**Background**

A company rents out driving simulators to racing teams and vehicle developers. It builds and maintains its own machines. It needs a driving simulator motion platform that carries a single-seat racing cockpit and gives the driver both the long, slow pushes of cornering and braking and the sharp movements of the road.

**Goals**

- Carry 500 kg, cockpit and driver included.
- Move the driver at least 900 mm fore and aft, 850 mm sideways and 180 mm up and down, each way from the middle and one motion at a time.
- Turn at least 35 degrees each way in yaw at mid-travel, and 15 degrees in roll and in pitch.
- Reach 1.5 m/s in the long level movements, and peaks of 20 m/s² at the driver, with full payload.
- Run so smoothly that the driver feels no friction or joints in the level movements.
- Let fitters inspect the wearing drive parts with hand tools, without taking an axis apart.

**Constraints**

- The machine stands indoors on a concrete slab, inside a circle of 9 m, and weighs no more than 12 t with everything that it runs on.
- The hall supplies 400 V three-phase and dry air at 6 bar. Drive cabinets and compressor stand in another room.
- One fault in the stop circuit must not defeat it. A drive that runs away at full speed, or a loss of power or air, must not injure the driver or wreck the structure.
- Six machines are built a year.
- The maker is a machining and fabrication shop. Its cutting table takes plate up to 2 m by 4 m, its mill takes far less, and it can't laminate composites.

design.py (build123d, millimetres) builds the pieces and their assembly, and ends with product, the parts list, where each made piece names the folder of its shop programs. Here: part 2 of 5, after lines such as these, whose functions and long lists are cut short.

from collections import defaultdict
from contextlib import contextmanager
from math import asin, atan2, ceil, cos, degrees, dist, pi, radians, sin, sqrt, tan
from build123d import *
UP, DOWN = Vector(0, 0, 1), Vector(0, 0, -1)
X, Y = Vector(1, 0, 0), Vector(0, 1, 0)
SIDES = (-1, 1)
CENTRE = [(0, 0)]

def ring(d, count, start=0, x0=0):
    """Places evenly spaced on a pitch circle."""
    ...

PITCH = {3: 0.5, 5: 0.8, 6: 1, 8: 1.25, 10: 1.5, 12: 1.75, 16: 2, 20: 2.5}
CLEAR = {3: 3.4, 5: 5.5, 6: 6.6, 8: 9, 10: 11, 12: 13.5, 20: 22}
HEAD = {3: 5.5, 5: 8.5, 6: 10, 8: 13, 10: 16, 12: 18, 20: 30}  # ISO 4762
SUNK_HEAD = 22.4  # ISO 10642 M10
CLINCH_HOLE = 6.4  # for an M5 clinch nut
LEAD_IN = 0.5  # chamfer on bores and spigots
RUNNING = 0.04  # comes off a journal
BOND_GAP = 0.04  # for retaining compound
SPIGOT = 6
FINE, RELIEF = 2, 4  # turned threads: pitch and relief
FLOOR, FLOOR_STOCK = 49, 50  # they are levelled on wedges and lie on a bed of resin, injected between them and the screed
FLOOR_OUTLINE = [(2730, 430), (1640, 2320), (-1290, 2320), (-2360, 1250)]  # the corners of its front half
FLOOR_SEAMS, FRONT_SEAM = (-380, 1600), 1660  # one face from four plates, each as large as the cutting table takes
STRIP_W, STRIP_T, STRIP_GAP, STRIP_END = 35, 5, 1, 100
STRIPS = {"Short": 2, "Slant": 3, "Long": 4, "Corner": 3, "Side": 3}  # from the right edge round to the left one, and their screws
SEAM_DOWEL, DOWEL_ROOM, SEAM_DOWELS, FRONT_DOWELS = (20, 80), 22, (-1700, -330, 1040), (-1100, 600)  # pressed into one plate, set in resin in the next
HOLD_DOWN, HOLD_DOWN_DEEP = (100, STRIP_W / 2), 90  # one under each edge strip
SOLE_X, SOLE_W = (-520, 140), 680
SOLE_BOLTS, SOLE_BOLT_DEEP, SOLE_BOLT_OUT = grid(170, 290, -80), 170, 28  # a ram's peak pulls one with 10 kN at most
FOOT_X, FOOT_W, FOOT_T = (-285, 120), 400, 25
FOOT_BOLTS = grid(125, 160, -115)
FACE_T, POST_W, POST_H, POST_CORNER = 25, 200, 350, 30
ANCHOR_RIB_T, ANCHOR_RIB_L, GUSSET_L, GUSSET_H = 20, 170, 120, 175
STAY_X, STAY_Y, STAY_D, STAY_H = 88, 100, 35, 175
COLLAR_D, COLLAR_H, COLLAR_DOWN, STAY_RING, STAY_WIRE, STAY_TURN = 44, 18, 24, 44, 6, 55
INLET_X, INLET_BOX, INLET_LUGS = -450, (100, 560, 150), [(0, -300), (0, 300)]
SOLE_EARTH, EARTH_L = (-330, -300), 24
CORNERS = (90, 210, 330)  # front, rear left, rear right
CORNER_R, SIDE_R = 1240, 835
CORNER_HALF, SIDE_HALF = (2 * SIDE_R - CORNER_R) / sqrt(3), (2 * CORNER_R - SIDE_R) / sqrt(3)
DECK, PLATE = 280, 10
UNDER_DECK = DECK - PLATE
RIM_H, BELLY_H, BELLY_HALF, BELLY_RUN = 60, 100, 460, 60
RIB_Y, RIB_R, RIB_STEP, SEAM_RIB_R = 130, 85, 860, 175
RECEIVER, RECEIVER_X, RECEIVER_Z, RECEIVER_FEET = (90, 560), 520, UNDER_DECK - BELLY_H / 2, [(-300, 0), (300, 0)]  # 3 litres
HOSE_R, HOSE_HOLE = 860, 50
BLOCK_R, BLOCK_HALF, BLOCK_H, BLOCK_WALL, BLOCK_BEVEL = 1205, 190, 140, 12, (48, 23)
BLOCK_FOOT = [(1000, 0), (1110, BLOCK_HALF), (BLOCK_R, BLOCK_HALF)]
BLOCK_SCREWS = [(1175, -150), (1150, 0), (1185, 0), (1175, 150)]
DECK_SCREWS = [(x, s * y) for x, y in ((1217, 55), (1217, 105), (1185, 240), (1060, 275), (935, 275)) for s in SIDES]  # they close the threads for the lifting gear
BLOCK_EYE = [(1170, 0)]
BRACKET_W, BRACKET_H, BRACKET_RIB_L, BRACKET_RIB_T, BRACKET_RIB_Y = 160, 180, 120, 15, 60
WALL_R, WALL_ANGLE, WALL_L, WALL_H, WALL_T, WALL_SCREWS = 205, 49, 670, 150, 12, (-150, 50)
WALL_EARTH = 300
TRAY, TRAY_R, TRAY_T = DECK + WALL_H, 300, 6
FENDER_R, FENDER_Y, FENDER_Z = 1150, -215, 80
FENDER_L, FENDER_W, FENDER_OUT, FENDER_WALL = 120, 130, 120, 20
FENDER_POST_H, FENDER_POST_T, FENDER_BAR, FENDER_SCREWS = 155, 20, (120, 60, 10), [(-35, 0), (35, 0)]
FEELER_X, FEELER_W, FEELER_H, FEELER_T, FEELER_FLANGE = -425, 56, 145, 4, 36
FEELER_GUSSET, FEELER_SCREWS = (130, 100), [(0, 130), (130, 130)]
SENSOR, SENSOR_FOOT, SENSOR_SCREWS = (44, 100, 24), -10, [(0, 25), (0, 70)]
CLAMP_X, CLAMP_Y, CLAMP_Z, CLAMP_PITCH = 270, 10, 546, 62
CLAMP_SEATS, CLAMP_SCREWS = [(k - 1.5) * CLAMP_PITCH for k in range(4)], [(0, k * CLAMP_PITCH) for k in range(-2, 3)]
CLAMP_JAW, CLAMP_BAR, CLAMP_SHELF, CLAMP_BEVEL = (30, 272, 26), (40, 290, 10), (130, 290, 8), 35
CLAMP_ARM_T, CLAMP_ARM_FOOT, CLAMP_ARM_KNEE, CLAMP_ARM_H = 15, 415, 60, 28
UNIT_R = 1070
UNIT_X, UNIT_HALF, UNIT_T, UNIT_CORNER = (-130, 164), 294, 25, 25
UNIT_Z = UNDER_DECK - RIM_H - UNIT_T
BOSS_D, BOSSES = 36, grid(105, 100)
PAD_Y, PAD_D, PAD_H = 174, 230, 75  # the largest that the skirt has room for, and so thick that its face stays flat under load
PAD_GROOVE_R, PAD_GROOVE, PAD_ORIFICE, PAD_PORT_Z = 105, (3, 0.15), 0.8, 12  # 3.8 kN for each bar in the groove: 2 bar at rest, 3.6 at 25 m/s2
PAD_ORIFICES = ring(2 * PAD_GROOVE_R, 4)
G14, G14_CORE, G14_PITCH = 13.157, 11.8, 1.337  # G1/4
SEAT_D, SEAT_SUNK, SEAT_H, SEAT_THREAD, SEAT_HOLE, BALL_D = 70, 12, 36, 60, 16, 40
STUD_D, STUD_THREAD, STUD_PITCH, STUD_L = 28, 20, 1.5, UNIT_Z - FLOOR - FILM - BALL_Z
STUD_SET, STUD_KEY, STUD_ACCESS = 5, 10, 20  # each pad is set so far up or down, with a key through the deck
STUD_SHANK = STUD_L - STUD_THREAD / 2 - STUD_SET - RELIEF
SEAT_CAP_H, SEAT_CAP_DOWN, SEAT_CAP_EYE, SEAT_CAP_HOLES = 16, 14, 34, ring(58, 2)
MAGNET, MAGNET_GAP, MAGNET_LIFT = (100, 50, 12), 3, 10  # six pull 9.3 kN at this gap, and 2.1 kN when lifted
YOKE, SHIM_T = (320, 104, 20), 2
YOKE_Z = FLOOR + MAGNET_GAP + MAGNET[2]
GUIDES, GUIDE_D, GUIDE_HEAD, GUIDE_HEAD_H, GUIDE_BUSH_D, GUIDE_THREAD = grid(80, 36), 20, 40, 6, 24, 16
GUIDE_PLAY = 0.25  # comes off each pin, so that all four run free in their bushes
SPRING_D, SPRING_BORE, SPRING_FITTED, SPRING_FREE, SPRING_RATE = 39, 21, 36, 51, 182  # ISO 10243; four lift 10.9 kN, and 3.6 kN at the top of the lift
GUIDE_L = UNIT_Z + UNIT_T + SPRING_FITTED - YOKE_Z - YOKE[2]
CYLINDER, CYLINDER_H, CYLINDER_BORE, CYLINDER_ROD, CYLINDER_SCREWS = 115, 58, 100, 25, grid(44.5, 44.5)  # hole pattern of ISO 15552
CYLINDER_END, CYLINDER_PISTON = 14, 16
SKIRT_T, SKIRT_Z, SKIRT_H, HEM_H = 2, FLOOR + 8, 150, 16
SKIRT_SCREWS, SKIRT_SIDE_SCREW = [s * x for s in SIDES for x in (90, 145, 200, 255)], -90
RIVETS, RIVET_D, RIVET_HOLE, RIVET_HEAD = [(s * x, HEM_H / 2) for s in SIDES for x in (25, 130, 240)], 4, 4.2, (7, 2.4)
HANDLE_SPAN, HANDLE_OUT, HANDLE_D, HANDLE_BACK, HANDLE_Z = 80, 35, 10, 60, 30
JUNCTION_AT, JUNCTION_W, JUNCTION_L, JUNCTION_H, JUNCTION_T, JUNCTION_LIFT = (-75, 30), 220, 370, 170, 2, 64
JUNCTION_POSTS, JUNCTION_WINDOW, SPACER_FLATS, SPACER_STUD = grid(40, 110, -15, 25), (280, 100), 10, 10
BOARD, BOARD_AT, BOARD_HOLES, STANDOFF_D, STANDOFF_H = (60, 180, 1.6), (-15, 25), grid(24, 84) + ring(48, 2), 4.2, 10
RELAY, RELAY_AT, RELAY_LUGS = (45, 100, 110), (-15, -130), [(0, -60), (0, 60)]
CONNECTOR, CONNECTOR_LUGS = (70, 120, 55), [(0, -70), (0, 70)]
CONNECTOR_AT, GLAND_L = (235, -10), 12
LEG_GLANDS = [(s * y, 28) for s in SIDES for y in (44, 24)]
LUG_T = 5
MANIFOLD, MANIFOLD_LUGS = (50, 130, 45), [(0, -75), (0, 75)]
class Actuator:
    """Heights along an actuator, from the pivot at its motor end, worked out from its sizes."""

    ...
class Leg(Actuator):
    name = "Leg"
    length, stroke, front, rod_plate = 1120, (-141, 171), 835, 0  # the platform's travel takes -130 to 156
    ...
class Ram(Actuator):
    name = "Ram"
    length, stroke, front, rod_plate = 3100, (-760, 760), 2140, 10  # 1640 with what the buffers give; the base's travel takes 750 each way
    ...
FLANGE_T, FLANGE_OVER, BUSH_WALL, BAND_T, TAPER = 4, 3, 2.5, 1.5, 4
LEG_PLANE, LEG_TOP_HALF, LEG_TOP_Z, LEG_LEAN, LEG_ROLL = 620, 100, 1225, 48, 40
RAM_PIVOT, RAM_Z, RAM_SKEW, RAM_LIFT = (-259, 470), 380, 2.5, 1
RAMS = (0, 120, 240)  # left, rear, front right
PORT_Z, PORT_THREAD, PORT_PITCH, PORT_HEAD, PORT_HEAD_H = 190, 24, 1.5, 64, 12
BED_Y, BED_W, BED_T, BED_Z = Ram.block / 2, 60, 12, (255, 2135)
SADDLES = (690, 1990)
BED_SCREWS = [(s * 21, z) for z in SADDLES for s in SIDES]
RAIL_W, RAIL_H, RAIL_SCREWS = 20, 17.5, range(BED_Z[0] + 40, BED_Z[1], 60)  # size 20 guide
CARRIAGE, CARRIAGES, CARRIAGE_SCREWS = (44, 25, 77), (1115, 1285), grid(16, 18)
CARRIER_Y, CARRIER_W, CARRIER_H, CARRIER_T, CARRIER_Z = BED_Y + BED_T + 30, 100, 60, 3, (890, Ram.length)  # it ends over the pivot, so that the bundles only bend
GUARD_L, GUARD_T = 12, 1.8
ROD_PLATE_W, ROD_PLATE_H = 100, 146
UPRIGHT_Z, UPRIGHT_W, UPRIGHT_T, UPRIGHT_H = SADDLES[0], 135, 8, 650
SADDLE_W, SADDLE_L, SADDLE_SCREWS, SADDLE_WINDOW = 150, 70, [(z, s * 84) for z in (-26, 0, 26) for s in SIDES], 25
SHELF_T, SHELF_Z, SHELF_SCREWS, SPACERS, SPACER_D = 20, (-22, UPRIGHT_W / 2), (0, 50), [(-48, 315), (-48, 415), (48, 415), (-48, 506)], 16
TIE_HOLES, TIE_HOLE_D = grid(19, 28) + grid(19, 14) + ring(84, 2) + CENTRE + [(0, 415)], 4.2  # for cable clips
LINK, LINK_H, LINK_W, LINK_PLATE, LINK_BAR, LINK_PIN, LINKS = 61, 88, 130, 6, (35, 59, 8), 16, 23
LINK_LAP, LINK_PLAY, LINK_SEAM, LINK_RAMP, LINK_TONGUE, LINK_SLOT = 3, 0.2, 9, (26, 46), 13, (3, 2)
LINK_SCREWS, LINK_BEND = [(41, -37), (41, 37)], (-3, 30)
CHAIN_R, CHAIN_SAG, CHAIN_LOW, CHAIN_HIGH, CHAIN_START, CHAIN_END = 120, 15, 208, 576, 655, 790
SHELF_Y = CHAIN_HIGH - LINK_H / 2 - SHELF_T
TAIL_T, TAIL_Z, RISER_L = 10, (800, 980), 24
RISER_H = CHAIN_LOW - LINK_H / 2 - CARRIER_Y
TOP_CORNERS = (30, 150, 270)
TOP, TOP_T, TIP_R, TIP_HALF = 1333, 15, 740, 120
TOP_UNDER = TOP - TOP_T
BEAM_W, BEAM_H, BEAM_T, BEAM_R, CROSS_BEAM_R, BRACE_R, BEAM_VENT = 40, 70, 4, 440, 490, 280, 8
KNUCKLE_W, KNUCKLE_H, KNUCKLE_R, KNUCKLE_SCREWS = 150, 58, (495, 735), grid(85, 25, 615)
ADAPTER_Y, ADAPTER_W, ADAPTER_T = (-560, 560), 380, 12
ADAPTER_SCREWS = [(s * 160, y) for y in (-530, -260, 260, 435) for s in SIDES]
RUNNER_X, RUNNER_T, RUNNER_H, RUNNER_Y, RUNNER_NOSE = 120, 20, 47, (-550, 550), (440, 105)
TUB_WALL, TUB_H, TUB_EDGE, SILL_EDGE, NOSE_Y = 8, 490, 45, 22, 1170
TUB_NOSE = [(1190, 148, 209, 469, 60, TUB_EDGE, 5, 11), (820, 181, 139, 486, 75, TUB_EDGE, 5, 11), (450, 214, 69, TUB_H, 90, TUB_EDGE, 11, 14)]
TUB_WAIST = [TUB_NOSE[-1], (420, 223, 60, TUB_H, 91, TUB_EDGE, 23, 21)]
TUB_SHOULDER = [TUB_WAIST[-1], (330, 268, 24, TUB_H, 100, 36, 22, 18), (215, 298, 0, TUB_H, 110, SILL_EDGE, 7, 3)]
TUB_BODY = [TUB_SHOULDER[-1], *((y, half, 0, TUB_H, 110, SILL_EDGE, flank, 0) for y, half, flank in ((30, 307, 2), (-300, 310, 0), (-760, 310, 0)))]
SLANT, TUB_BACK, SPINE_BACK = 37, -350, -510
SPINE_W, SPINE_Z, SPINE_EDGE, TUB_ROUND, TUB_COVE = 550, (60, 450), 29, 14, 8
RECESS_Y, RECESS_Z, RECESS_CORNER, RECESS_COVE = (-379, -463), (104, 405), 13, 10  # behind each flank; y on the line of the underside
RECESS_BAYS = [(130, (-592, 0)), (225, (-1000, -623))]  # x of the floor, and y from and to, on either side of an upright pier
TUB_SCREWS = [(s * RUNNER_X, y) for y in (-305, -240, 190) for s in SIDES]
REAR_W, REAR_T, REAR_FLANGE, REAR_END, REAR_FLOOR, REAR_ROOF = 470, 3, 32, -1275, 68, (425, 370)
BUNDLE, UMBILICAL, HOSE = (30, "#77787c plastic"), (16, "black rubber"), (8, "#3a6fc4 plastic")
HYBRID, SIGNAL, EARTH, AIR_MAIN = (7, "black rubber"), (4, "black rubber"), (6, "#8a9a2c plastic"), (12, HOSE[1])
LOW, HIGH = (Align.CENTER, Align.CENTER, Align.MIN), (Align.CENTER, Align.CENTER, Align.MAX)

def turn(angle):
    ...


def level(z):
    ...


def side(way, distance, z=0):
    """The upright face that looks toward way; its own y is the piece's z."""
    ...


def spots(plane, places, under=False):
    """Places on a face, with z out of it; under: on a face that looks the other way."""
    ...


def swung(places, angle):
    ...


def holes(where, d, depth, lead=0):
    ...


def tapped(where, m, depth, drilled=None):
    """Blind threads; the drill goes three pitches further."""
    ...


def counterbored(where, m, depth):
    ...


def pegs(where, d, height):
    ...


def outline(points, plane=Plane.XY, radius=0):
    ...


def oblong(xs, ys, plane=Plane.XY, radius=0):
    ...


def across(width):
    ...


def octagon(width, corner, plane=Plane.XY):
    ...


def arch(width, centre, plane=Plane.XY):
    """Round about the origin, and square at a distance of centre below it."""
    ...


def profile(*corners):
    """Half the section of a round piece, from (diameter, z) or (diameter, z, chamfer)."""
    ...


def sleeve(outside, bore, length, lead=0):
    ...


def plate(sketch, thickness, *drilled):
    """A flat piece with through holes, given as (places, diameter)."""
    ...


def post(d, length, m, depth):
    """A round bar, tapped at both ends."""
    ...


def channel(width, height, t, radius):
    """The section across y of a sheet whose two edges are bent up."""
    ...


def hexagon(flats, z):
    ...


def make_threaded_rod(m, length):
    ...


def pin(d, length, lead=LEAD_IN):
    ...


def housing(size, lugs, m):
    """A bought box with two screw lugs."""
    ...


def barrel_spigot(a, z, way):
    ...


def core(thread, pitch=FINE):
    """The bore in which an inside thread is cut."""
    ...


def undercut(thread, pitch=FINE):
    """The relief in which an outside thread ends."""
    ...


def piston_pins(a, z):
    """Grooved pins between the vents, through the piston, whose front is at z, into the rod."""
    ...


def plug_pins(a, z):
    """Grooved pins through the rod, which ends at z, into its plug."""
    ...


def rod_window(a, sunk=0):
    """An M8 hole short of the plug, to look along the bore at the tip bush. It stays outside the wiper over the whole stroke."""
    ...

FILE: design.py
def make_rod(a):
    """Ground to f7 and hard-chromed. Piston and plug are bonded and pinned to it; a leg's rod has a turned seat."""
    with BuildPart() as part:
        revolve(profile((a.rod_bore, 0), (a.rod, 0), (a.rod, a.rod_l), (a.rod_bore, a.rod_l)), Axis.Z)
        revolve(profile((a.rod_bore, 0), (a.rod_seat, 0), (a.rod_seat, -a.seat_l), (a.rod_bore, -a.seat_l)), Axis.Z)
        holes(piston_pins(a, 0) + plug_pins(a, a.rod_l), a.rod_pin, a.neck / 4)
        holes([rod_window(a)], 8, a.neck / 4)
    return part.part


def make_rod_plug(a):
    spigot = a.rod_bore - BOND_GAP
    with BuildPart() as part:
        revolve(profile((0, -a.seat_l), (spigot, -a.seat_l, 1), (spigot, 0), (a.rod - 1, 0), (a.rod - 1, a.plug_head, 1), (0, a.plug_head)), Axis.Z)
        holes(spots(level(a.plug_head), CENTRE), a.pilot, a.pilot_l - a.rod_plate + 1, LEAD_IN)
        tapped(spots(level(a.plug_head), a.fork_holes), a.fork_screw, a.plug_thread)
        holes(plug_pins(a, 0), a.rod_pin, a.rod_pin_l + 4)
    return part.part


def breather_seat(a):
    """Between barrel and motor"""
    return side(X, a.barrel / 2, a.switches[0]).location


def make_breather(a=Actuator):
    with BuildPart() as part:
        revolve(profile((8, -4), (a.switch, -4), (a.switch, 0), (14, 0), (14, 8, 2), (8, 8)), Axis.Z)
        extrude(hexagon(17, 0), 5)
        holes(spots(level(5), CENTRE), 8, 5)
    return part.part


def make_barrel(a):
    wall = (a.barrel - a.bore) / 2
    with BuildPart() as part:
        add(sleeve(a.barrel, a.bore, a.barrel_l))
        holes(spots(side(-X, a.barrel / 2), [(0, z) for z in a.switches]), a.switch, 2 * wall)
        if a is Ram:
            holes(spots(side(-X, a.barrel / 2, PORT_Z), CENTRE), PORT_THREAD, 2 * wall)
        else:
            holes([breather_seat(a)], a.switch, 2 * wall)
    return part.part


def make_port_plug():
    """The barrel breathes through it, and the ball screw is greased through its port."""
    with BuildPart() as part:
        revolve(profile((0, -5), (PORT_THREAD, -5, LEAD_IN), (PORT_THREAD, 0), (PORT_HEAD, 0), (PORT_HEAD, PORT_HEAD_H, 3), (0, PORT_HEAD_H)), Axis.Z)
        with PolarLocations(PORT_HEAD / 2 + 1, 10):
            Cylinder(4, PORT_HEAD_H, align=LOW, mode=Mode.SUBTRACT)
    return part.part


def make_limit_switch(a=Actuator):
    with BuildPart() as part:
        Cylinder(a.switch / 2, a.switch_l, align=LOW)
        extrude(hexagon(17, 6), 4)
        holes(spots(level(a.switch_l), CENTRE), SIGNAL[0], 2)
    return part.part


def make_nose(a):
    with BuildPart() as part:
        extrude(octagon(a.nose, a.nose_corner), a.nose_l)
        revolve(barrel_spigot(a, 0, -1), Axis.Z)
        holes(spots(level(a.nose_l), CENTRE), a.rod + 1, a.nose_l)
        holes(spots(level(-SPIGOT), CENTRE, under=True), a.neck + 1, a.bush_z - a.nose_z + SPIGOT, LEAD_IN)  # for the buffer
        holes(spots(level(a.bush_z - a.nose_z), CENTRE, under=True), a.rod + 2 * BUSH_WALL, a.bush_l, LEAD_IN)
        holes(spots(level(a.nose_l), CENTRE), a.wiper, a.wiper_t, LEAD_IN)
        holes(spots(level(a.nose_l), a.ties), CLEAR[a.tie], a.nose_l)
    return part.part


def make_rod_bush(a):
    return sleeve(a.rod + 2 * BUSH_WALL, a.rod + 0.15, a.bush_l, LEAD_IN)


def make_wiper(a):
    with BuildPart() as part:
        revolve(profile((a.rod + 3, 0), (a.wiper, 0), (a.wiper, a.wiper_t), (a.rod + 4, a.wiper_t), (a.rod + 2, a.wiper_t + 3), (a.rod - 0.3, a.wiper_t + 3)), Axis.Z)
    return part.part


def make_bumper(a):
    return sleeve(a.neck, a.rod + 2, a.bumper_l)


def make_buffer(a):
    """Stops a runaway at an even force, and is then renewed."""
    return sleeve(a.neck, a.buffer_bore, a.buffer_l)


def make_tie_rod(a):
    return make_threaded_rod(a.tie, a.tie_l)


def fork_seat(plane, depth, d=Ram.fork_screw):
    """The pilot hole and the screw holes for a ram's fork."""
    holes(spots(plane, CENTRE), Ram.pilot, depth, LEAD_IN)
    holes(spots(plane, Ram.fork_holes), d, depth)


def rod_plate(top):
    with BuildPart() as part:
        extrude(oblong(across(ROD_PLATE_W), (-ROD_PLATE_H / 2, top)), Ram.rod_plate)
        fork_seat(level(Ram.rod_plate), Ram.rod_plate, CLEAR[Ram.fork_screw])
    return part.part


def make_rod_plate():
    return rod_plate(ROD_PLATE_H / 2)


# ================================================================ Drag chain and carrier
def make_carrier_post():
    return rod_plate(CARRIER_Y)


def shelf(height):
    """A level plane over a ram: its x is the ram's -x, and its y runs along the ram."""
    return side(Y, height)


CARRIER_SCREWS = [(x, z + y) for z in CARRIAGES for x, y in CARRIAGE_SCREWS]
SHELF_HOLES = [(y, CHAIN_START + LINK - x) for x, y in LINK_SCREWS]
TAIL_HOLES = [(y, CHAIN_END + x) for x, y in LINK_SCREWS]


def make_carrier():
    with BuildPart() as part:
        extrude(oblong(across(CARRIER_W), (0, CARRIER_H), level(CARRIER_Z[0])), CARRIER_Z[1] - CARRIER_Z[0])
        extrude(oblong(across(CARRIER_W - 2 * CARRIER_T), (CARRIER_T, CARRIER_H - CARRIER_T)), CARRIER_Z[1], mode=Mode.SUBTRACT)
        holes(spots(shelf(0), CARRIER_SCREWS, under=True), CLEAR[5], CARRIER_T)
        holes(spots(shelf(CARRIER_H), CARRIER_SCREWS), 12, CARRIER_T)  # for the driver
    return part.part


def make_edge_guard():
    """Keeps the bundles off the cut end of the carrier."""
    width, height = CARRIER_W - 2 * CARRIER_T + 0.3, CARRIER_H - 2 * CARRIER_T + 0.3
    with BuildPart() as part:
        Box(CARRIER_W - 1, CARRIER_H - 1, CARRIER_T, align=LOW)
        Box(width, height, GUARD_L, align=HIGH)
        Box(width - 2 * GUARD_T, height - 2 * GUARD_T, 2 * GUARD_L, mode=Mode.SUBTRACT)
    return part.part


def make_carrier_tail():
    return plate(oblong(across(CARRIER_W - 10), TAIL_Z, radius=5), TAIL_T, (TAIL_HOLES, 6))


def make_chain_riser():
    return plate(oblong(across(CARRIER_W - 10), across(RISER_L)), RISER_H, ([(y, 0) for _, y in LINK_SCREWS], CLEAR[6]))


def make_rail_bed():
    return plate(oblong(across(BED_W), BED_Z), BED_T, (BED_SCREWS, CLEAR[6]), ([(0, z) for z in RAIL_SCREWS], 5))


def make_rail():
    with BuildPart() as part:
        extrude(oblong(across(RAIL_W), BED_Z), RAIL_H)
        for s in SIDES:
            extrude(oblong((s * (RAIL_W / 2 - 2), s * RAIL_W), BED_Z, level(7)), 5, mode=Mode.SUBTRACT)
        counterbored(spots(level(RAIL_H), [(0, z) for z in RAIL_SCREWS]), 5, RAIL_H)
    return part.part


def make_carriage():
    width, height, length = CARRIAGE
    top = CARRIER_Y - BED_Y - BED_T
    with BuildPart() as part:
        extrude(oblong(across(width), across(length), level(top)), -height)
        for wide, z0, z1 in ((RAIL_W, 0, 7.05), (RAIL_W - 4, 7, 12), (RAIL_W, 11.95, RAIL_H + 0.05)):
            extrude(oblong(across(wide + 0.1), across(length), level(z0)), z1 - z0, mode=Mode.SUBTRACT)
        holes(spots(level(top), CARRIAGE_SCREWS), 5, 9)
    return part.part


def make_saddle():
    """Sits on the barrel and carries the rail bed, and the uprights where there are any."""
    with BuildPart() as part:
        extrude(oblong(across(SADDLE_W), across(2 * BED_Y), radius=4), SADDLE_L / 2, both=True)
        holes(spots(level(SADDLE_L / 2), CENTRE), Ram.barrel + 0.4, SADDLE_L, LEAD_IN)  # over the ground barrel and its coat
        holes(spots(level(SADDLE_L / 2), Ram.ties), CLEAR[Ram.tie], SADDLE_L)
        holes(spots(level(SADDLE_L / 2), [Ram.switch_lead]), CLEAR[8], SADDLE_L)
        holes(spots(side(-X, SADDLE_W / 2, Ram.barrel_z + Ram.switches[1] - SADDLES[1]), CENTRE), SADDLE_WINDOW, 15)  # for the limit switch
        holes(spots(side(-Y, BED_Y), CENTRE), HEAD[10] + 2, 15)
        holes(spots(side(-Y, BED_Y), CENTRE), 10, BED_Y / 2)  # clamp screw
        tapped(spots(shelf(BED_Y), [(x, 0) for x, _ in BED_SCREWS[:2]]), 6, 15)
        for s in SIDES:
            tapped(spots(side(X * s, SADDLE_W / 2), [(y, z) for z, y in SADDLE_SCREWS]), 8, 14)
    return part.part


UPRIGHT_HOLES = [*SADDLE_SCREWS, *SPACERS, *((z, SHELF_Y + SHELF_T / 2) for z in SHELF_SCREWS)]


def make_upright():
    return plate(oblong(across(UPRIGHT_W), (-BED_Y, UPRIGHT_H - BED_Y), radius=3), UPRIGHT_T, (UPRIGHT_HOLES, CLEAR[8]), (TIE_HOLES, TIE_HOLE_D))


def make_upright_spacer():
    return post(SPACER_D, SADDLE_W, 8, 14)


def make_chain_shelf():
    with BuildPart() as part:
        extrude(oblong(across(SADDLE_W), SHELF_Z), SHELF_T)
        holes(spots(level(SHELF_T), [(x, z - UPRIGHT_Z) for x, z in SHELF_HOLES]), 6, SHELF_T)
        for s in SIDES:
            tapped(spots(side(X * s, SADDLE_W / 2, SHELF_T / 2), [(s * z, 0) for z in SHELF_SCREWS]), 8, 14)
    return part.part


def make_chain_link():
    """Each side plate laps over the tongue of the link before it, so that the chain's sides stay closed in the bend."""
    half, outer = LINK_H / 2, LINK_W / 2
    inner, tip = outer - LINK_LAP - LINK_PLAY, LINK + LINK_TONGUE
    with BuildPart() as part:
        lap, tongue = Plane.XZ.offset(-outer), Plane.XZ.offset(-inner)
        extrude(outline([(-LINK_SEAM, -half), (LINK_RAMP[1], -half), (LINK_RAMP[1], half), (LINK_SEAM, half)], lap), LINK_LAP)
        pegs(spots(lap, CENTRE), 2 * LINK_TONGUE, LINK_LAP)
        holes(spots(side(Y, outer), CENTRE), LINK_PIN, LINK_LAP)
        extrude(oblong((LINK_BAR[0], LINK_RAMP[1]), across(LINK_H), tongue), -LINK_PLAY)
        extrude(outline([(LINK_RAMP[0], outer), (LINK_RAMP[1], inner), (LINK_RAMP[1], outer)]), half, both=True, mode=Mode.SUBTRACT)
        extrude(outline([(LINK_BAR[0], -half), (LINK, -half), (tip, 2 - half), (tip, half), (LINK_BAR[0], half)], tongue), LINK_PLATE)
        pegs(spots(side(Y, inner), [(-LINK, 0)]), LINK_PIN - LINK_PLAY, outer - inner)
        extrude(oblong((LINK - LINK_PIN / 2, LINK + LINK_PIN / 2), across(LINK_SLOT[0]), lap), LINK_SLOT[1], mode=Mode.SUBTRACT)
        for s in SIDES:
            extrude(oblong(LINK_BAR[:2], (0, inner), level(s * half)), -s * LINK_BAR[2])
        mirror(about=Plane.XZ)
    return part.part


def make_chain_end():
    with BuildPart() as part:
        add(make_chain_link())
        holes(spots(level(LINK_H / 2), LINK_SCREWS), CLEAR[6], LINK_H)
    return part.part


# ================================================================ Floor and anchors
FLOOR_CORNERS = FLOOR_OUTLINE + [(x, -y) for x, y in FLOOR_OUTLINE[::-1]]
FLOOR_EDGES = range(len(FLOOR_CORNERS))
FLOOR_LEFT, FLOOR_RIGHT, FLOOR_HALF = FLOOR_OUTLINE[-1][0], FLOOR_OUTLINE[0][0], FLOOR_OUTLINE[1][1]


def floor_edge(k):
    """On the floor's face, in the middle of one of its edges: x runs along the edge, and y inward."""
    start, end = Vector(FLOOR_CORNERS[k - 1]), Vector(FLOOR_CORNERS[k])
    return Plane((start + end) / 2 + UP * FLOOR, x_dir=end - start, z_dir=UP)


def edge_half(k):
    return dist(FLOOR_CORNERS[k - 1], FLOOR_CORNERS[k]) / 2


def strip_holes(k):
    count = list(STRIPS.values())[min(k, len(FLOOR_EDGES) - k)]
    return [((edge_half(k) - STRIP_END) * (2 * j / (count - 1) - 1), STRIP_W / 2) for j in range(count)]


STRIP_SCREWS = [spot for k in FLOOR_EDGES for spot in spots(floor_edge(k), strip_holes(k))]
HOLD_DOWNS = [floor_edge(k).location * Pos(*HOLD_DOWN) for k in FLOOR_EDGES]
# The dowels in the three seams, each with z out of the plate that it is pressed into.
DOWELS = [[Pos(x, y) * side(X, 0, FLOOR / 2).location for y in SEAM_DOWELS] for x in FLOOR_SEAMS] + [[Pos(x, FRONT_SEAM) * side(Y, 0, FLOOR / 2).location for x in FRONT_DOWELS]]


def floor_plate(xs, ys=(-FLOOR_HALF, FRONT_SEAM)):
    """The share of the floor that lies within these bounds."""
    dowels, deep = [spot for seam in DOWELS for spot in seam], SEAM_DOWEL[1] / 2 + 5

    def into_it(where):
        under = [(spot * Pos(0, 0, -1)).position for spot in where]
        return [spot for spot, at in zip(where, under) if xs[0] < at.X < xs[1] and ys[0] < at.Y < ys[1]]

    with BuildPart() as part:
        extrude(outline(FLOOR_CORNERS), FLOOR)
        extrude(oblong(xs, ys), FLOOR, mode=Mode.INTERSECT)
        tapped(into_it(STRIP_SCREWS), 8, 17)
        holes(into_it(HOLD_DOWNS), CLEAR[10], FLOOR, (SUNK_HEAD - CLEAR[10]) / 2)
        for where, d in ((dowels, SEAM_DOWEL[0]), ([spot * Rot(180, 0, 0) for spot in dowels], DOWEL_ROOM)):
            for spot in into_it(where):
                holes([spot], d, deep)
    return part.part


def make_left_floor_plate():
    return floor_plate((FLOOR_LEFT, FLOOR_SEAMS[0]))


def make_middle_floor_plate():
    return floor_plate(FLOOR_SEAMS)


def make_right_floor_plate():
    return floor_plate((FLOOR_SEAMS[1], FLOOR_RIGHT))


def make_front_floor_plate():
    return floor_plate((FLOOR_LEFT, FLOOR_RIGHT), (FRONT_SEAM, FLOOR_HALF))


def make_seam_dowel():
    return pin(*SEAM_DOWEL, 2)


def make_edge_strip(name):
    """Mitred at both ends."""
    k = list(STRIPS).index(name)
    half = edge_half(k) - STRIP_GAP / 2
    start, end = (STRIP_W * tan(radians(floor_edge(k).x_dir.get_angle(floor_edge(k + s).x_dir)) / 2) for s in SIDES)
    return plate(outline([(-half, 0), (half, 0), (half - end, STRIP_W), (start - half, STRIP_W)]), STRIP_T, (strip_holes(k), CLEAR[8]))


def make_sole_plate():
    with BuildPart() as part:
        extrude(oblong(SOLE_X, across(SOLE_W), radius=20), FLOOR)
        holes(spots(level(FLOOR), FOOT_BOLTS), 20, FLOOR)
        holes(spots(level(FLOOR), SOLE_BOLTS), CLEAR[20], FLOOR)
        tapped(spots(Plane((INLET_X, 0, FLOOR)), INLET_LUGS), 8, 17)
        tapped(spots(level(FLOOR), [SOLE_EARTH]), 6, 13)
    return part.part


def make_anchor_foot():
    return plate(oblong(FOOT_X, across(FOOT_W), radius=15), FOOT_T, (FOOT_BOLTS, CLEAR[20]))


def face_plate(width, height, pivot, corner=0):
    with BuildPart() as part:
        extrude(oblong(across(width), (-pivot, height - pivot)), FACE_T)
        if corner:
            fillet(part.edges().filter_by(Axis.Z).group_by(Axis.Y)[-1], corner)
        fork_seat(level(FACE_T), FACE_T)
    return part.part


def make_anchor_post():
    return face_plate(POST_W, POST_H, RAM_Z - FLOOR - FOOT_T, POST_CORNER)


def gusset(length, height, top, toe):
    return outline([(0, 0), (length, 0), (length, toe), (top, height), (0, height)])


def make_anchor_rib():
    return plate(gusset(ANCHOR_RIB_L, POST_H - POST_CORNER, 70, 210), ANCHOR_RIB_T)


def make_anchor_gusset():
    return plate(gusset(GUSSET_L, GUSSET_H, GUSSET_L - 35, GUSSET_H - 50), ANCHOR_RIB_T)


def make_cable_stay():
    with BuildPart() as part:
        Cylinder(STAY_D / 2, STAY_H, align=LOW)
    return part.part


RING_EYE = ((COLLAR_D + STAY_RING + STAY_WIRE) / 2, 0, 0)


def make_ring_clamp():
    """A slit collar, its pinch screw, and the ring that a bundle hangs in."""
    with BuildPart() as part:
        Cylinder(COLLAR_D / 2, COLLAR_H, align=LOW)
        extrude(oblong((-COLLAR_D / 2 - HEAD[6] - 2, 0), across(HEAD[6])), COLLAR_H)
        holes(spots(level(COLLAR_H), CENTRE), STAY_D, COLLAR_H)
        extrude(oblong((-COLLAR_D, 0), across(2)), COLLAR_H, mode=Mode.SUBTRACT)
        pinch = spots(side(Y, -HEAD[6] / 2, COLLAR_H / 2), [(COLLAR_D / 2 + 6, 0)])
        pegs(pinch, 6, HEAD[6] + 2)
        pegs([spot * Rot(180, 0, 0) for spot in pinch], HEAD[6], 4)
        with Locations(Pos(*RING_EYE) * Rot(90, 0, 0)):
            Torus((STAY_RING + STAY_WIRE) / 2, STAY_WIRE / 2)
    return part.part


def make_inlet_box():
    return housing(INLET_BOX, INLET_LUGS, 8)


# ================================================================ Base
def make_deck():
    """A third of the deck"""
    seam = swung([(SIDE_R, 0)], 60)[0]
    return plate(outline([(0, 0), (seam[0], -seam[1]), (CORNER_R, -CORNER_HALF), (CORNER_R, CORNER_HALF), seam]), PLATE,
                 (BLOCK_SCREWS, CLEAR[12]), (DECK_SCREWS, 8), ([(HOSE_R, 0)], HOSE_HOLE), ([(UNIT_R + x, y) for x, y in PADS], STUD_ACCESS))


def make_corner_rim():
    return plate(oblong(across(2 * CORNER_HALF), (-RIM_H, 0)), PLATE)


FEELER_Z = UNDER_DECK - RIM_H - 10 - FEELER_SCREWS[0][1]


def make_side_rim():
    end = SIDE_HALF - PLATE * cos(radians(30))
    half = [(end, 0), (end, -RIM_H), (BELLY_HALF + BELLY_RUN, -RIM_H), (BELLY_HALF, -BELLY_H)]
    return plate(outline(half + [(-x, y) for x, y in half[::-1]]), PLATE, ([(FEELER_X + x, FEELER_Z + y - UNDER_DECK) for x, y in FEELER_SCREWS], 6))

def make_rib():
    end = CORNER_R - PLATE
    return plate(outline([(RIB_R, 0), (end, 0), (end, -RIM_H), (RIB_STEP + BELLY_RUN, -RIM_H), (RIB_STEP, -BELLY_H), (RIB_R, -BELLY_H)]), PLATE,
                 ([(RECEIVER_X + x, RECEIVER_Z - UNDER_DECK) for x, _ in RECEIVER_FEET], 8))


def make_cross_rib():
    """Carries the deck under each rib of a ram's bracket"""
    return plate(oblong(across(2 * RIB_Y - PLATE), (-BELLY_H, 0)), PLATE)


RECEIVER_PORT = side(X, RECEIVER[1] / 2, RECEIVER[0] / 2 + 2).location


def make_air_receiver():
    diameter, length = RECEIVER
    with BuildPart() as part:
        with Locations(RECEIVER_PORT):
            Cylinder(diameter / 2, length, align=HIGH)
        fillet(part.edges().filter_by(GeomType.CIRCLE), 25)
        extrude(oblong(across(2 * RECEIVER_FEET[1][0] + 30), across(40), radius=8), LUG_T)
        holes(spots(level(LUG_T), RECEIVER_FEET), CLEAR[8], LUG_T)
        holes([RECEIVER_PORT], G14, 9)
    return part.part


def make_seam_rib():
    return plate(oblong((SEAM_RIB_R, SIDE_R - PLATE), (-BELLY_H, 0)), PLATE)


def leg_frame(s):
    """A leg of the corner on +x: z along it from its lower pivot, x toward its motor. s is the side to which it leans."""
    out, along = Vector(1, 0).rotate(Axis.Z, 60 * s), Vector(1, 0).rotate(Axis.Z, 150 * s)
    axis = along * cos(radians(LEG_LEAN)) + UP * sin(radians(LEG_LEAN))
    above = UP * cos(radians(LEG_LEAN)) - along * sin(radians(LEG_LEAN))
    head = out * LEG_PLANE - along * LEG_TOP_HALF + UP * LEG_TOP_Z
    return Plane(head - axis * Leg.length, x_dir=above * cos(radians(LEG_ROLL)) + out * sin(radians(LEG_ROLL)), z_dir=axis).location


def leg_seat(plane):
    """The pilot hole and the threads for a leg's fork."""
    holes(spots(plane, CENTRE), Leg.pilot, Leg.pilot_l + 1, LEAD_IN)
    tapped(spots(plane, Leg.fork_holes), Leg.fork_screw, 19)


BLOCK_SEATS = [Plane(Pos(0, 0, -DECK) * leg_frame(s) * Pos(0, 0, -Leg.reach)) for s in SIDES]


def ledge(seat):
    """A fork's seat, with its origin at the foot of the block's outer wall, and x down the slope."""
    downhill = (seat.z_dir * seat.z_dir.X - X).normalized()
    return Plane(seat.origin + downhill * (BLOCK_R - BLOCK_WALL - seat.origin.X) / downhill.X, x_dir=downhill, z_dir=seat.z_dir)


def make_joint_block():
    with BuildPart() as part:
        extrude(outline(BLOCK_FOOT + [(x, -y) for x, y in BLOCK_FOOT[:0:-1]]), BLOCK_H)
        for s in SIDES:
            corner = [(s * (BLOCK_HALF - BLOCK_BEVEL[0]), BLOCK_H), (s * BLOCK_HALF, BLOCK_H), (s * BLOCK_HALF, BLOCK_H - BLOCK_BEVEL[1])]
            extrude(outline(corner, Plane.YZ), BLOCK_R, mode=Mode.SUBTRACT)
        for seat in BLOCK_SEATS:
            extrude(oblong((0, 2 * BLOCK_HALF), across(4 * BLOCK_HALF), ledge(seat)), BLOCK_H, mode=Mode.SUBTRACT)
            leg_seat(seat)
        tapped(spots(level(0), BLOCK_SCREWS, under=True) + spots(level(BLOCK_H), BLOCK_EYE), 12, 28)
    return part.part


def make_bracket_plate():
    return face_plate(BRACKET_W, BRACKET_H, RAM_Z - DECK)


def make_bracket_rib():
    return plate(gusset(BRACKET_RIB_L, BRACKET_H - 10, 30, 30), BRACKET_RIB_T)


def make_centre_wall():
    with BuildPart() as part:
        extrude(oblong(across(WALL_L), (0, WALL_H)), WALL_T)
        tapped(spots(side(Y, WALL_H, WALL_T / 2), [(-x, 0) for x in (*WALL_SCREWS, WALL_EARTH)]), 6, 16)
    return part.part


def make_fender_post():
    return plate(oblong(across(FENDER_L), (-FENDER_Z, FENDER_POST_H - FENDER_Z)), FENDER_POST_T, (FENDER_SCREWS, 8))


def make_fender():
    crown = side(X, 0, FENDER_OUT - FENDER_W / 2)
    with BuildPart() as part:
        extrude(arch(FENDER_W, FENDER_OUT - FENDER_W / 2, crown), FENDER_L / 2, both=True)
        extrude(arch(FENDER_W - 2 * FENDER_WALL, FENDER_OUT - FENDER_W / 2 - FENDER_WALL, crown), FENDER_L / 2, both=True, mode=Mode.SUBTRACT)
        holes(spots(level(FENDER_WALL), FENDER_SCREWS), CLEAR[8], FENDER_WALL)
        holes(spots(level(FENDER_OUT), FENDER_SCREWS), HEAD[8] + 3, 2 * FENDER_WALL)
    return part.part


def make_fender_bar():
    return plate(oblong(across(FENDER_BAR[0]), across(FENDER_BAR[1]), radius=3), FENDER_BAR[2], (FENDER_SCREWS, CLEAR[8]))


def make_sensor_bracket():
    """Hangs behind the rim: a gusset stays it along the rim, and a bent flange across it."""
    (run, rise), half = FEELER_GUSSET, FEELER_W / 2
    with BuildPart() as part:
        extrude(channel(FEELER_W, FEELER_FLANGE, FEELER_T, FEELER_T), -FEELER_H)
        split(bisect_by=Plane.YZ)
        extrude(outline([(0, 0), (0, FEELER_H), (-half - run, FEELER_H), (-half - run, rise), (-half, 0)]), FEELER_T)
        holes(spots(level(FEELER_T), [(-x, y) for x, y in FEELER_SCREWS]), CLEAR[6], FEELER_T)
        holes(spots(level(FEELER_T), SENSOR_SCREWS), 5, FEELER_T)
    return part.part


def make_gap_sensor():
    width, height, depth = SENSOR
    return plate(oblong(across(width), (SENSOR_FOOT, SENSOR_FOOT + height), radius=3), depth, (SENSOR_SCREWS, CLEAR[5]))


def make_clamp_arm():
    back, front, top = Ram.reach + FACE_T, CLAMP_X + CLAMP_BAR[0] / 2, CLAMP_Z - CLAMP_JAW[2] - CLAMP_BAR[2]
    return plate(outline([(back, CLAMP_ARM_FOOT), (back + CLAMP_ARM_T, CLAMP_ARM_FOOT), (back + CLAMP_ARM_KNEE, top - CLAMP_ARM_H), (front, top - CLAMP_ARM_H), (front, top),
                          (back + CLAMP_ARM_H, top), (back, DECK + BRACKET_H)]), CLAMP_ARM_T)


def make_clamp_bar():
    width, length, thickness = CLAMP_BAR
    return plate(oblong(across(width), across(length), radius=4), thickness, (CLAMP_SCREWS, 6))


def make_clamp_jaw():
    """One half of a four-way cable clamp, whose outer seats are spare."""
    width, length, height = CLAMP_JAW
    with BuildPart() as part:
        add(plate(oblong(across(width), across(length), radius=3), height, (CLAMP_SCREWS, CLEAR[6])))
        holes(spots(side(X, width / 2), [(y, 0) for y in CLAMP_SEATS]), BUNDLE[0], width)
    return part.part


def make_clamp_shelf():
    """Presses the clamp shut, and roofs the bundles where they bend."""
    depth, length, thickness = CLAMP_SHELF
    with BuildPart() as part:
        extrude(oblong((CLAMP_BAR[0] / 2 - depth, CLAMP_BAR[0] / 2), across(length)), thickness)
        chamfer(part.edges().filter_by(Axis.Z).group_by(Axis.X)[0], CLAMP_BEVEL)
        fillet(part.edges().filter_by(Axis.Z), 6)
        holes(spots(level(thickness), CLAMP_SCREWS), CLEAR[6], thickness)
    return part.part


# ================================================================ Pad unit
PADS = [(0, s * PAD_Y) for s in SIDES]
SKIRT_FIXINGS = spots(side(X, UNIT_X[1], UNIT_T / 2), [(y, 0) for y in SKIRT_SCREWS]) + [
    Pos(SKIRT_SIDE_SCREW, 0) * side(Y * s, UNIT_HALF, UNIT_T / 2).location for s in SIDES]


def make_pad_plate():
    top = level(UNIT_T)
    with BuildPart() as part:
        extrude(oblong(UNIT_X, across(2 * UNIT_HALF), radius=UNIT_CORNER + 2), UNIT_T)
        holes(spots(top, BOSSES), CLEAR[12], UNIT_T)
        holes(spots(top, PADS), STUD_THREAD, UNIT_T)
        holes(spots(top, GUIDES), GUIDE_BUSH_D, UNIT_T, LEAD_IN)
        holes(spots(top, CYLINDER_SCREWS), CLEAR[10], UNIT_T)
        holes(spots(top, CENTRE), CYLINDER_ROD + 7, UNIT_T)
        tapped(SKIRT_FIXINGS, 6, 12)
    return part.part


def make_pad_boss():
    with BuildPart() as part:
        Cylinder(BOSS_D / 2, RIM_H, align=LOW)
        tapped(spots(level(0), CENTRE, under=True), 12, 24)
    return part.part


PAD_PORT, *PAD_PLUGS = PAD_MOUTHS = [side(way, PAD_D / 2, PAD_PORT_Z).location for way in (-X, X, -Y, Y)]


def make_air_pad():
    """Two crossed galleries feed four orifices, so that a pad which tilts rights itself."""
    width, depth = PAD_GROOVE
    with BuildPart() as part:
        revolve(profile((0, 0), (PAD_D, 0, 1), (PAD_D, PAD_H, 3), (SEAT_D, PAD_H, LEAD_IN), (SEAT_D, PAD_H - SEAT_SUNK), (0, PAD_H - SEAT_SUNK)), Axis.Z)
        revolve(oblong((PAD_GROOVE_R - width / 2, PAD_GROOVE_R + width / 2), (0, depth), Plane.XZ), Axis.Z, mode=Mode.SUBTRACT)
        holes(spots(level(0), PAD_ORIFICES, under=True), PAD_ORIFICE, PAD_PORT_Z)
        holes(PAD_MOUTHS[::2], G14_CORE, PAD_D)
        holes(PAD_MOUTHS, G14, 10)
    return part.part


def make_gallery_plug():
    with BuildPart() as part:
        Cylinder(G14 / 2, 8, align=HIGH)
        extrude(hexagon(6, 0), -4, mode=Mode.SUBTRACT)
    return part.part


def make_air_fitting():
    with BuildPart() as part:
        revolve(profile((0, -7), (G14, -7), (G14, 0), (14, 0), (14, 18, 1), (0, 18)), Axis.Z)
        extrude(hexagon(16, 0), 8)
        holes(spots(level(18), CENTRE), 4, 25)
    return part.part


def make_pad_seat():
    """The ball's centre lies in its top face."""
    shoulder = -SEAT_CAP_DOWN - RELIEF
    with BuildPart() as part:
        revolve(profile((SEAT_HOLE, -SEAT_H), (SEAT_D - BOND_GAP, -SEAT_H, 1), (SEAT_D - BOND_GAP, shoulder), (undercut(SEAT_THREAD), shoulder), (undercut(SEAT_THREAD), shoulder + RELIEF + 2),
                        (SEAT_THREAD, shoulder + RELIEF + 2), (SEAT_THREAD, 0, 1.3), (SEAT_HOLE, 0)), Axis.Z)
        Sphere(BALL_D / 2, mode=Mode.SUBTRACT)
    return part.part


def make_seat_cap():
    """Keeps the pad on its ball when the base is lifted."""
    cone = BALL_D * sqrt(2) + 0.3  # where a cone of 45 degrees that just clears the ball meets z = 0
    with BuildPart() as part:
        revolve(profile((SEAT_THREAD, -SEAT_CAP_DOWN - RELIEF), (SEAT_D + 4, -SEAT_CAP_DOWN - RELIEF, LEAD_IN), (SEAT_D + 4, SEAT_CAP_H, 2), (SEAT_CAP_EYE, SEAT_CAP_H),
                        (SEAT_CAP_EYE, (cone - SEAT_CAP_EYE) / 2), (cone - 2 * (1 + RELIEF), 1 + RELIEF), (core(SEAT_THREAD), 1 + RELIEF), (core(SEAT_THREAD), 1), (SEAT_THREAD, 1)), Axis.Z)
        holes(spots(level(SEAT_CAP_H), SEAT_CAP_HOLES), 5, 6)  # for a pin spanner
    return part.part


def make_ball_stud():
    """Its fine thread brings the pad into the plane of the others, and a thin nut locks it."""
    relief, top = undercut(STUD_THREAD, STUD_PITCH), STUD_L + UNIT_T
    with BuildPart() as part:
        Sphere((BALL_D - RUNNING) / 2)
        revolve(profile((0, 0), (STUD_D, 0), (STUD_D, STUD_SHANK, LEAD_IN), (relief, STUD_SHANK), (relief, STUD_SHANK + RELIEF), (STUD_THREAD, STUD_SHANK + RELIEF),
                        (STUD_THREAD, top, 1), (0, top)), Axis.Z)
        split(bisect_by=level(1 - BALL_D / 2))
        holes(spots(level(top), CENTRE), STUD_KEY + 0.2, STUD_KEY + 4)
        extrude(hexagon(STUD_KEY, top), -STUD_KEY, mode=Mode.SUBTRACT)
    return part.part


def make_magnet_plate():
    length, width, thickness = YOKE
    with BuildPart() as part:
        extrude(oblong(across(length), across(width), radius=3), thickness)
        holes(spots(level(thickness), GUIDES), 10, thickness)
        holes(spots(level(thickness), CENTRE), CLEAR[12], thickness)
    return part.part


def make_magnet():
    return plate(oblong(across(MAGNET[1]), across(MAGNET[0]), radius=1), MAGNET[2])


def make_gap_shim():
    """Peeled until the magnets have their gap."""
    return sleeve(CYLINDER_ROD, 13, SHIM_T)


def make_guide_pin():
    relief = undercut(10, PITCH[10])
    with BuildPart() as part:
        revolve(profile((0, -GUIDE_THREAD), (10, -GUIDE_THREAD, 1), (10, -3), (relief, -3), (relief, 0), (GUIDE_D - GUIDE_PLAY, 0, LEAD_IN), (GUIDE_D - GUIDE_PLAY, GUIDE_L),
                        (GUIDE_HEAD, GUIDE_L), (GUIDE_HEAD, GUIDE_L + GUIDE_HEAD_H, LEAD_IN), (0, GUIDE_L + GUIDE_HEAD_H)), Axis.Z)
        holes(spots(level(GUIDE_L + GUIDE_HEAD_H), ring(18, 2)), 4, 3.5)  # for a pin spanner
    return part.part


def make_guide_bush():
    return sleeve(GUIDE_BUSH_D, GUIDE_D, UNIT_T, LEAD_IN)


def make_lift_spring():
    return sleeve(SPRING_D, SPRING_BORE, SPRING_FITTED)


CYLINDER_PORT = side(-X, CYLINDER / 2, CYLINDER_H - 9).location


def make_magnet_cylinder():
    with BuildPart() as part:
        extrude(octagon(CYLINDER, 5), CYLINDER_H)
        holes(spots(level(0), CYLINDER_SCREWS, under=True), 10, 17)
        holes(spots(level(0), CENTRE, under=True), CYLINDER_ROD + 0.1, CYLINDER_END)
        holes(spots(level(CYLINDER_END), CENTRE, under=True), CYLINDER_BORE, CYLINDER_PISTON + MAGNET_LIFT)
        holes([CYLINDER_PORT], G14, 9)
    return part.part


PLUNGER_L = UNIT_Z + UNIT_T - YOKE_Z - YOKE[2] - SHIM_T


def make_magnet_piston():
    top = CYLINDER_END + CYLINDER_PISTON
    with BuildPart() as part:
        revolve(profile((0, -PLUNGER_L), (CYLINDER_ROD, -PLUNGER_L), (CYLINDER_ROD, CYLINDER_END), (CYLINDER_BORE - 0.1, CYLINDER_END), (CYLINDER_BORE - 0.1, top), (0, top)), Axis.Z)
        holes(spots(level(-PLUNGER_L), CENTRE, under=True), 12, 22)
    return part.part


SKIRT_W, SKIRT_DEEP = 2 * (UNIT_HALF + SKIRT_T), UNIT_X[1] - UNIT_X[0]
HANDLES = [Plane((s * SKIRT_W / 2, HANDLE_Z + HANDLE_SPAN / 2, HANDLE_BACK), x_dir=Y, z_dir=X * s) for s in SIDES]
HANDLE_FEET = ring(HANDLE_SPAN, 2)


def make_skirt():
    row = UNIT_Z + UNIT_T / 2 - SKIRT_Z
    with BuildPart() as part:
        extrude(channel(SKIRT_W, SKIRT_DEEP, SKIRT_T, UNIT_CORNER), SKIRT_H, dir=Y)
        holes(spots(level(SKIRT_T), [(x, row) for x in SKIRT_SCREWS]), CLEAR[6], SKIRT_T)
        holes(spots(level(SKIRT_T), RIVETS), RIVET_HOLE, SKIRT_T)
        for s, handle in zip(SIDES, HANDLES):
            holes(spots(side(X * s, SKIRT_W / 2), [(s * row, UNIT_X[1] + SKIRT_T - SKIRT_SIDE_SCREW)]), CLEAR[6], SKIRT_T)
            holes(spots(handle, HANDLE_FEET), CLEAR[5], SKIRT_T)
    return part.part


def make_skirt_strip():
    with BuildPart() as part:
        extrude(channel(SKIRT_W + 2 * SKIRT_T, SKIRT_DEEP + SKIRT_T, SKIRT_T, UNIT_CORNER + SKIRT_T), HEM_H, dir=Y)
        holes(spots(level(SKIRT_T), RIVETS), RIVET_HOLE, SKIRT_T)
    return part.part


def make_rivet():
    head, height = RIVET_HEAD
    dome = [(RIVET_D, 0), (head, 0), (0.8 * head, 0.5 * height), (0.4 * head, 0.9 * height), (0, height)]
    with BuildPart() as part:
        revolve(profile(*[(d, -2 * SKIRT_T - z) for d, z in dome[::-1]], *dome), Axis.Z)
    return part.part


def make_handle():
    with BuildPart() as part:
        with BuildLine(Plane.XZ) as path:
            FilletPolyline((-HANDLE_SPAN / 2, 0), (-HANDLE_SPAN / 2, HANDLE_OUT), (HANDLE_SPAN / 2, HANDLE_OUT), (HANDLE_SPAN / 2, 0), radius=12)
        with BuildSketch(Pos(-HANDLE_SPAN / 2, 0)):
            Circle(HANDLE_D / 2)
        sweep(path=path.line)
        holes(spots(level(0), HANDLE_FEET, under=True), 5, 10)
    return part.part


# ================================================================ Boxes on the base
TRAY_SCREWS = [p for k in RAMS for p in swung([(WALL_R, y) for y in WALL_SCREWS], WALL_ANGLE + k)]
CONNECTORS = [turn(k) * Pos(*CONNECTOR_AT) for k in CORNERS]
JUNCTION_FEET = [(JUNCTION_AT[0] + x, JUNCTION_AT[1] + y) for x, y in JUNCTION_POSTS]
BOARD_FEET = [(BOARD_AT[0] + x, BOARD_AT[1] + y) for x, y in BOARD_HOLES]
RELAY_FEET = [(RELAY_AT[0] + y, RELAY_AT[1]) for _, y in RELAY_LUGS]


def make_tray():
    lugs = [tuple((frame * Pos(*lug)).position)[:2] for frame in CONNECTORS for lug in CONNECTOR_LUGS]
    return plate(hexagon(2 * TRAY_R, 0), TRAY_T, (TRAY_SCREWS, CLEAR[6]), (JUNCTION_FEET, 6), (lugs + MANIFOLD_LUGS, 5))


def make_connector_box():
    with BuildPart() as part:
        add(housing(CONNECTOR, CONNECTOR_LUGS, 5))
        pegs(spots(side(X, CONNECTOR[0] / 2), LEG_GLANDS), 18, GLAND_L)
    return part.part


def make_air_manifold():
    return housing(MANIFOLD, MANIFOLD_LUGS, 5)


def make_safety_relay():
    return housing(RELAY, RELAY_LUGS, 5)


def make_junction_box():
    with BuildPart() as part:
        extrude(channel(JUNCTION_W, JUNCTION_H - JUNCTION_T - 1, JUNCTION_T, JUNCTION_T), JUNCTION_L / 2 - 2 * JUNCTION_T, both=True)
        holes(spots(level(JUNCTION_T), JUNCTION_POSTS), CLEAR[6], JUNCTION_T)
        holes(spots(level(JUNCTION_T), BOARD_FEET), STANDOFF_D, JUNCTION_T)
        holes(spots(level(JUNCTION_T), RELAY_FEET), CLINCH_HOLE, JUNCTION_T)
        for s in SIDES:
            extrude(oblong(across(JUNCTION_WINDOW[0]), across(JUNCTION_WINDOW[1]), side(X * s, JUNCTION_W / 2, JUNCTION_H / 2), 6), -JUNCTION_T, mode=Mode.SUBTRACT)
    return part.part


def make_junction_lid():
    with BuildPart() as part:
        extrude(channel(JUNCTION_L, JUNCTION_H, JUNCTION_T, JUNCTION_T), JUNCTION_W / 2, both=True)
        holes(spots(level(JUNCTION_T), [(y, x) for x, y in JUNCTION_POSTS]), CLEAR[6], JUNCTION_T)
    return part.part


def spacer(length):
    with BuildPart() as part:
        extrude(hexagon(SPACER_FLATS, 0), length)
        pegs(spots(level(0), CENTRE, under=True), 6, SPACER_STUD)
        holes(spots(level(length), CENTRE), 6, SPACER_STUD + 4)
    return part.part


def make_box_post():
    return spacer(JUNCTION_H - 2 * JUNCTION_T)


def make_box_spacer():
    return spacer(JUNCTION_LIFT)


def make_standoff():
    return sleeve(STANDOFF_D, 3, STANDOFF_H)


def make_interlock_board():
    return plate(oblong(across(BOARD[0]), across(BOARD[1])), BOARD[2], (BOARD_HOLES, 3.2))


# ================================================================ Top frame
def frame_half(r, side_r):
    """Half the width, at r toward a corner, between two sides that lie side_r from the centre."""
    return (2 * side_r - r) / sqrt(3)


def make_top_plate():
    inside = BEAM_R - BEAM_W - 10
    near, far = BRACE_R + 10, CROSS_BEAM_R - BEAM_W - 10
    bay = [(near, -frame_half(near, inside)), (far, -frame_half(far, inside)), (far, frame_half(far, inside)), (near, frame_half(near, inside))]
    with BuildPart() as part:
        extrude(outline([p for k in TOP_CORNERS for p in swung([(TIP_R, -TIP_HALF), (TIP_R, TIP_HALF)], k)], radius=10), TOP_T)
        holes(spots(level(TOP_T), CENTRE), 2 * (BRACE_R - BEAM_W - 10), TOP_T)
        for k in TOP_CORNERS:
            extrude(outline(swung(bay, k), radius=20), TOP_T, mode=Mode.SUBTRACT)
            holes(spots(level(TOP_T), swung(KNUCKLE_SCREWS, k)), CLEAR[10], TOP_T, (SUNK_HEAD - CLEAR[10]) / 2)
        holes(spots(level(TOP_T), ADAPTER_SCREWS), 12, TOP_T)
    return part.part


def make_sunk_screw(m, length):
    with BuildPart() as part:
        revolve(profile((0, -length), (m, -length, 1), (m, (m - SUNK_HEAD) / 2), (SUNK_HEAD, 0), (0, 0)), Axis.Z)
        extrude(hexagon(0.6 * m, 0), -0.44 * m, mode=Mode.SUBTRACT)
    return part.part


def beam(half):
    """Box tube along y, half long each way on its axis, mitred 30 degrees so that its +x face is the longer."""
    mitre = BEAM_W / 2 * tan(radians(30))
    with BuildPart() as part:
        extrude(outline([(BEAM_W / 2, -half - mitre), (BEAM_W / 2, half + mitre), (-BEAM_W / 2, half - mitre), (-BEAM_W / 2, mitre - half)]), BEAM_H / 2, both=True)
        Box(BEAM_W - 2 * BEAM_T, 4 * half, BEAM_H - 2 * BEAM_T, mode=Mode.SUBTRACT)
        holes(spots(side(X, BEAM_W / 2), ring(1.4 * half, 2)), BEAM_VENT, BEAM_T)  # vents for welding
    return part.part


SIDE_BEAM = frame_half(BEAM_R - BEAM_W / 2, CROSS_BEAM_R - BEAM_W / 2)
CORNER_BEAM = frame_half(CROSS_BEAM_R - BEAM_W / 2, BEAM_R - BEAM_W / 2)
BRACE = frame_half(BRACE_R - BEAM_W / 2, BEAM_R - BEAM_W)


def make_side_beam():
    return beam(SIDE_BEAM)


def make_corner_beam():
    return beam(CORNER_BEAM)


def make_brace():
    return beam(BRACE)


def knuckle_seat(s):
    down_leg = Vector(0, s * cos(radians(LEG_LEAN)), -sin(radians(LEG_LEAN)))
    return Plane(Vector(LEG_PLANE, s * LEG_TOP_HALF, LEG_TOP_Z - TOP_UNDER) - down_leg * Leg.reach, x_dir=X.cross(down_leg), z_dir=down_leg)


def make_knuckle():
    with BuildPart() as part:
        extrude(oblong(KNUCKLE_R, across(KNUCKLE_W)), -KNUCKLE_H)
        for s in SIDES:
            split(bisect_by=knuckle_seat(s), keep=Keep.BOTTOM)
            leg_seat(knuckle_seat(s))
        tapped(spots(level(0), KNUCKLE_SCREWS), 10, 22)
    return part.part


# ================================================================ Cockpit
def make_adapter_plate():
    with BuildPart() as part:
        extrude(oblong(across(ADAPTER_W), ADAPTER_Y, radius=20), ADAPTER_T)
        for ys in ((ADAPTER_Y[0] + 80, -105), (-25, ADAPTER_Y[1] - 80)):
            extrude(oblong(across(2 * RUNNER_X - 70), ys, radius=30), ADAPTER_T, mode=Mode.SUBTRACT)
        holes(spots(level(ADAPTER_T), ADAPTER_SCREWS), CLEAR[12], ADAPTER_T)
    return part.part


def make_runner():
    (back, front), (nose, high) = RUNNER_Y, RUNNER_NOSE
    with BuildPart() as part:
        extrude(outline([(back, 0), (front, 0), (front, high), (nose, high), (nose - 100, RUNNER_H), (TUB_BACK - 20, RUNNER_H), (TUB_BACK - 70, high), (back - 40, high)]), RUNNER_T)
        tapped(spots(side(Y, RUNNER_H, RUNNER_T / 2), [(-y, 0) for x, y in TUB_SCREWS if x > 0]), 8, 16)
    return part.part


def tub_section(y, half, low, high, bilge, edge, flank, rise, wall):
    """One section of the tub, or of the room in it."""
    back = wall * sin(radians(flank))
    y, half, low, high = y - back, half - wall * cos(radians(flank)), low + wall / cos(radians(rise)) - back * tan(radians(rise)), high - wall
    with BuildSketch(Plane.XZ.offset(-y)) as sketch:
        with Locations((0, (low + high) / 2)):
            Rectangle(2 * half, high - low)
        fillet(sketch.vertices().group_by(Axis.Y)[0], bilge - wall)
        fillet(sketch.vertices().group_by(Axis.Y)[-1], edge - wall)
    return sketch.sketch


def slant(foot):
    """The backward-leaning plane through y = foot on the tub's underside; it looks to the rear."""
    return Plane((0, foot, 0), x_dir=X, z_dir=(0, -cos(radians(SLANT)), -sin(radians(SLANT))))


def edges_on(part, plane):
    return part.edges().filter_by(lambda edge: all(abs(plane.to_local_coords(edge @ t).Z) < 0.01 for t in (0, 0.5, 1)))


def recess(wall, floor, lengthwise):
    """One bay of the room behind the right flank."""
    low, high, lean = RECESS_Z[0] - wall, RECESS_Z[1] + wall, radians(SLANT)
    front, back = RECESS_Y[0] + wall / cos(lean), RECESS_Y[1] - wall / cos(lean)
    plane = Plane.YZ.offset(floor - wall)
    band = outline([(y - z * tan(lean), z) for y, z in ((back, low), (front, low), (front, high), (back, high))], plane)
    bay = band & oblong((lengthwise[0] - wall, lengthwise[1] + wall), (0, TUB_H), plane)
    with BuildPart() as part:
        extrude(bay.face(), SPINE_W / 2, X)
        fillet(part.edges().filter_by(Axis.X), RECESS_CORNER + wall)
        fillet(part.edges().group_by(Axis.X)[0], RECESS_COVE + wall)
    return part.part


def spine(wall):
    """Leads from the tub's back to the rear box: a sill, a roof and a slanted frame round a deep recess on each side."""
    half, tail = SPINE_W / 2 - wall, slant(SPINE_BACK).offset(-wall)
    bays = [recess(wall, *bay) for bay in RECESS_BAYS]
    with BuildPart() as part:
        extrude(oblong(across(2 * half), (SPINE_Z[0] + wall, SPINE_Z[1] - wall), Plane.XZ, SPINE_EDGE - wall), -REAR_END)
        split(bisect_by=tail, keep=Keep.BOTTOM)
        fillet(edges_on(part, tail), TUB_ROUND - wall)
        add(bays + [bay.mirror(Plane.YZ) for bay in bays], mode=Mode.SUBTRACT)
        fillet([edge for face in part.faces().filter_by(Axis.X) for rim in face.inner_wires() for edge in rim.edges()], TUB_ROUND - wall)
    return part.part


def tub_body(wall):
    back, nose = (plane.offset(-wall) for plane in (slant(TUB_BACK), BULKHEAD))
    with BuildPart() as part:
        for rows in (TUB_NOSE, TUB_WAIST, TUB_SHOULDER, TUB_BODY):
            loft([tub_section(*row, wall) for row in rows])
        split(bisect_by=nose, keep=Keep.BOTTOM)
        split(bisect_by=back, keep=Keep.BOTTOM)
        fillet(edges_on(part, back) + edges_on(part, nose), TUB_ROUND - wall)
        add(spine(wall))
        fillet(edges_on(part, back) & part.edges(Select.LAST), TUB_COVE + wall)
    return part.part
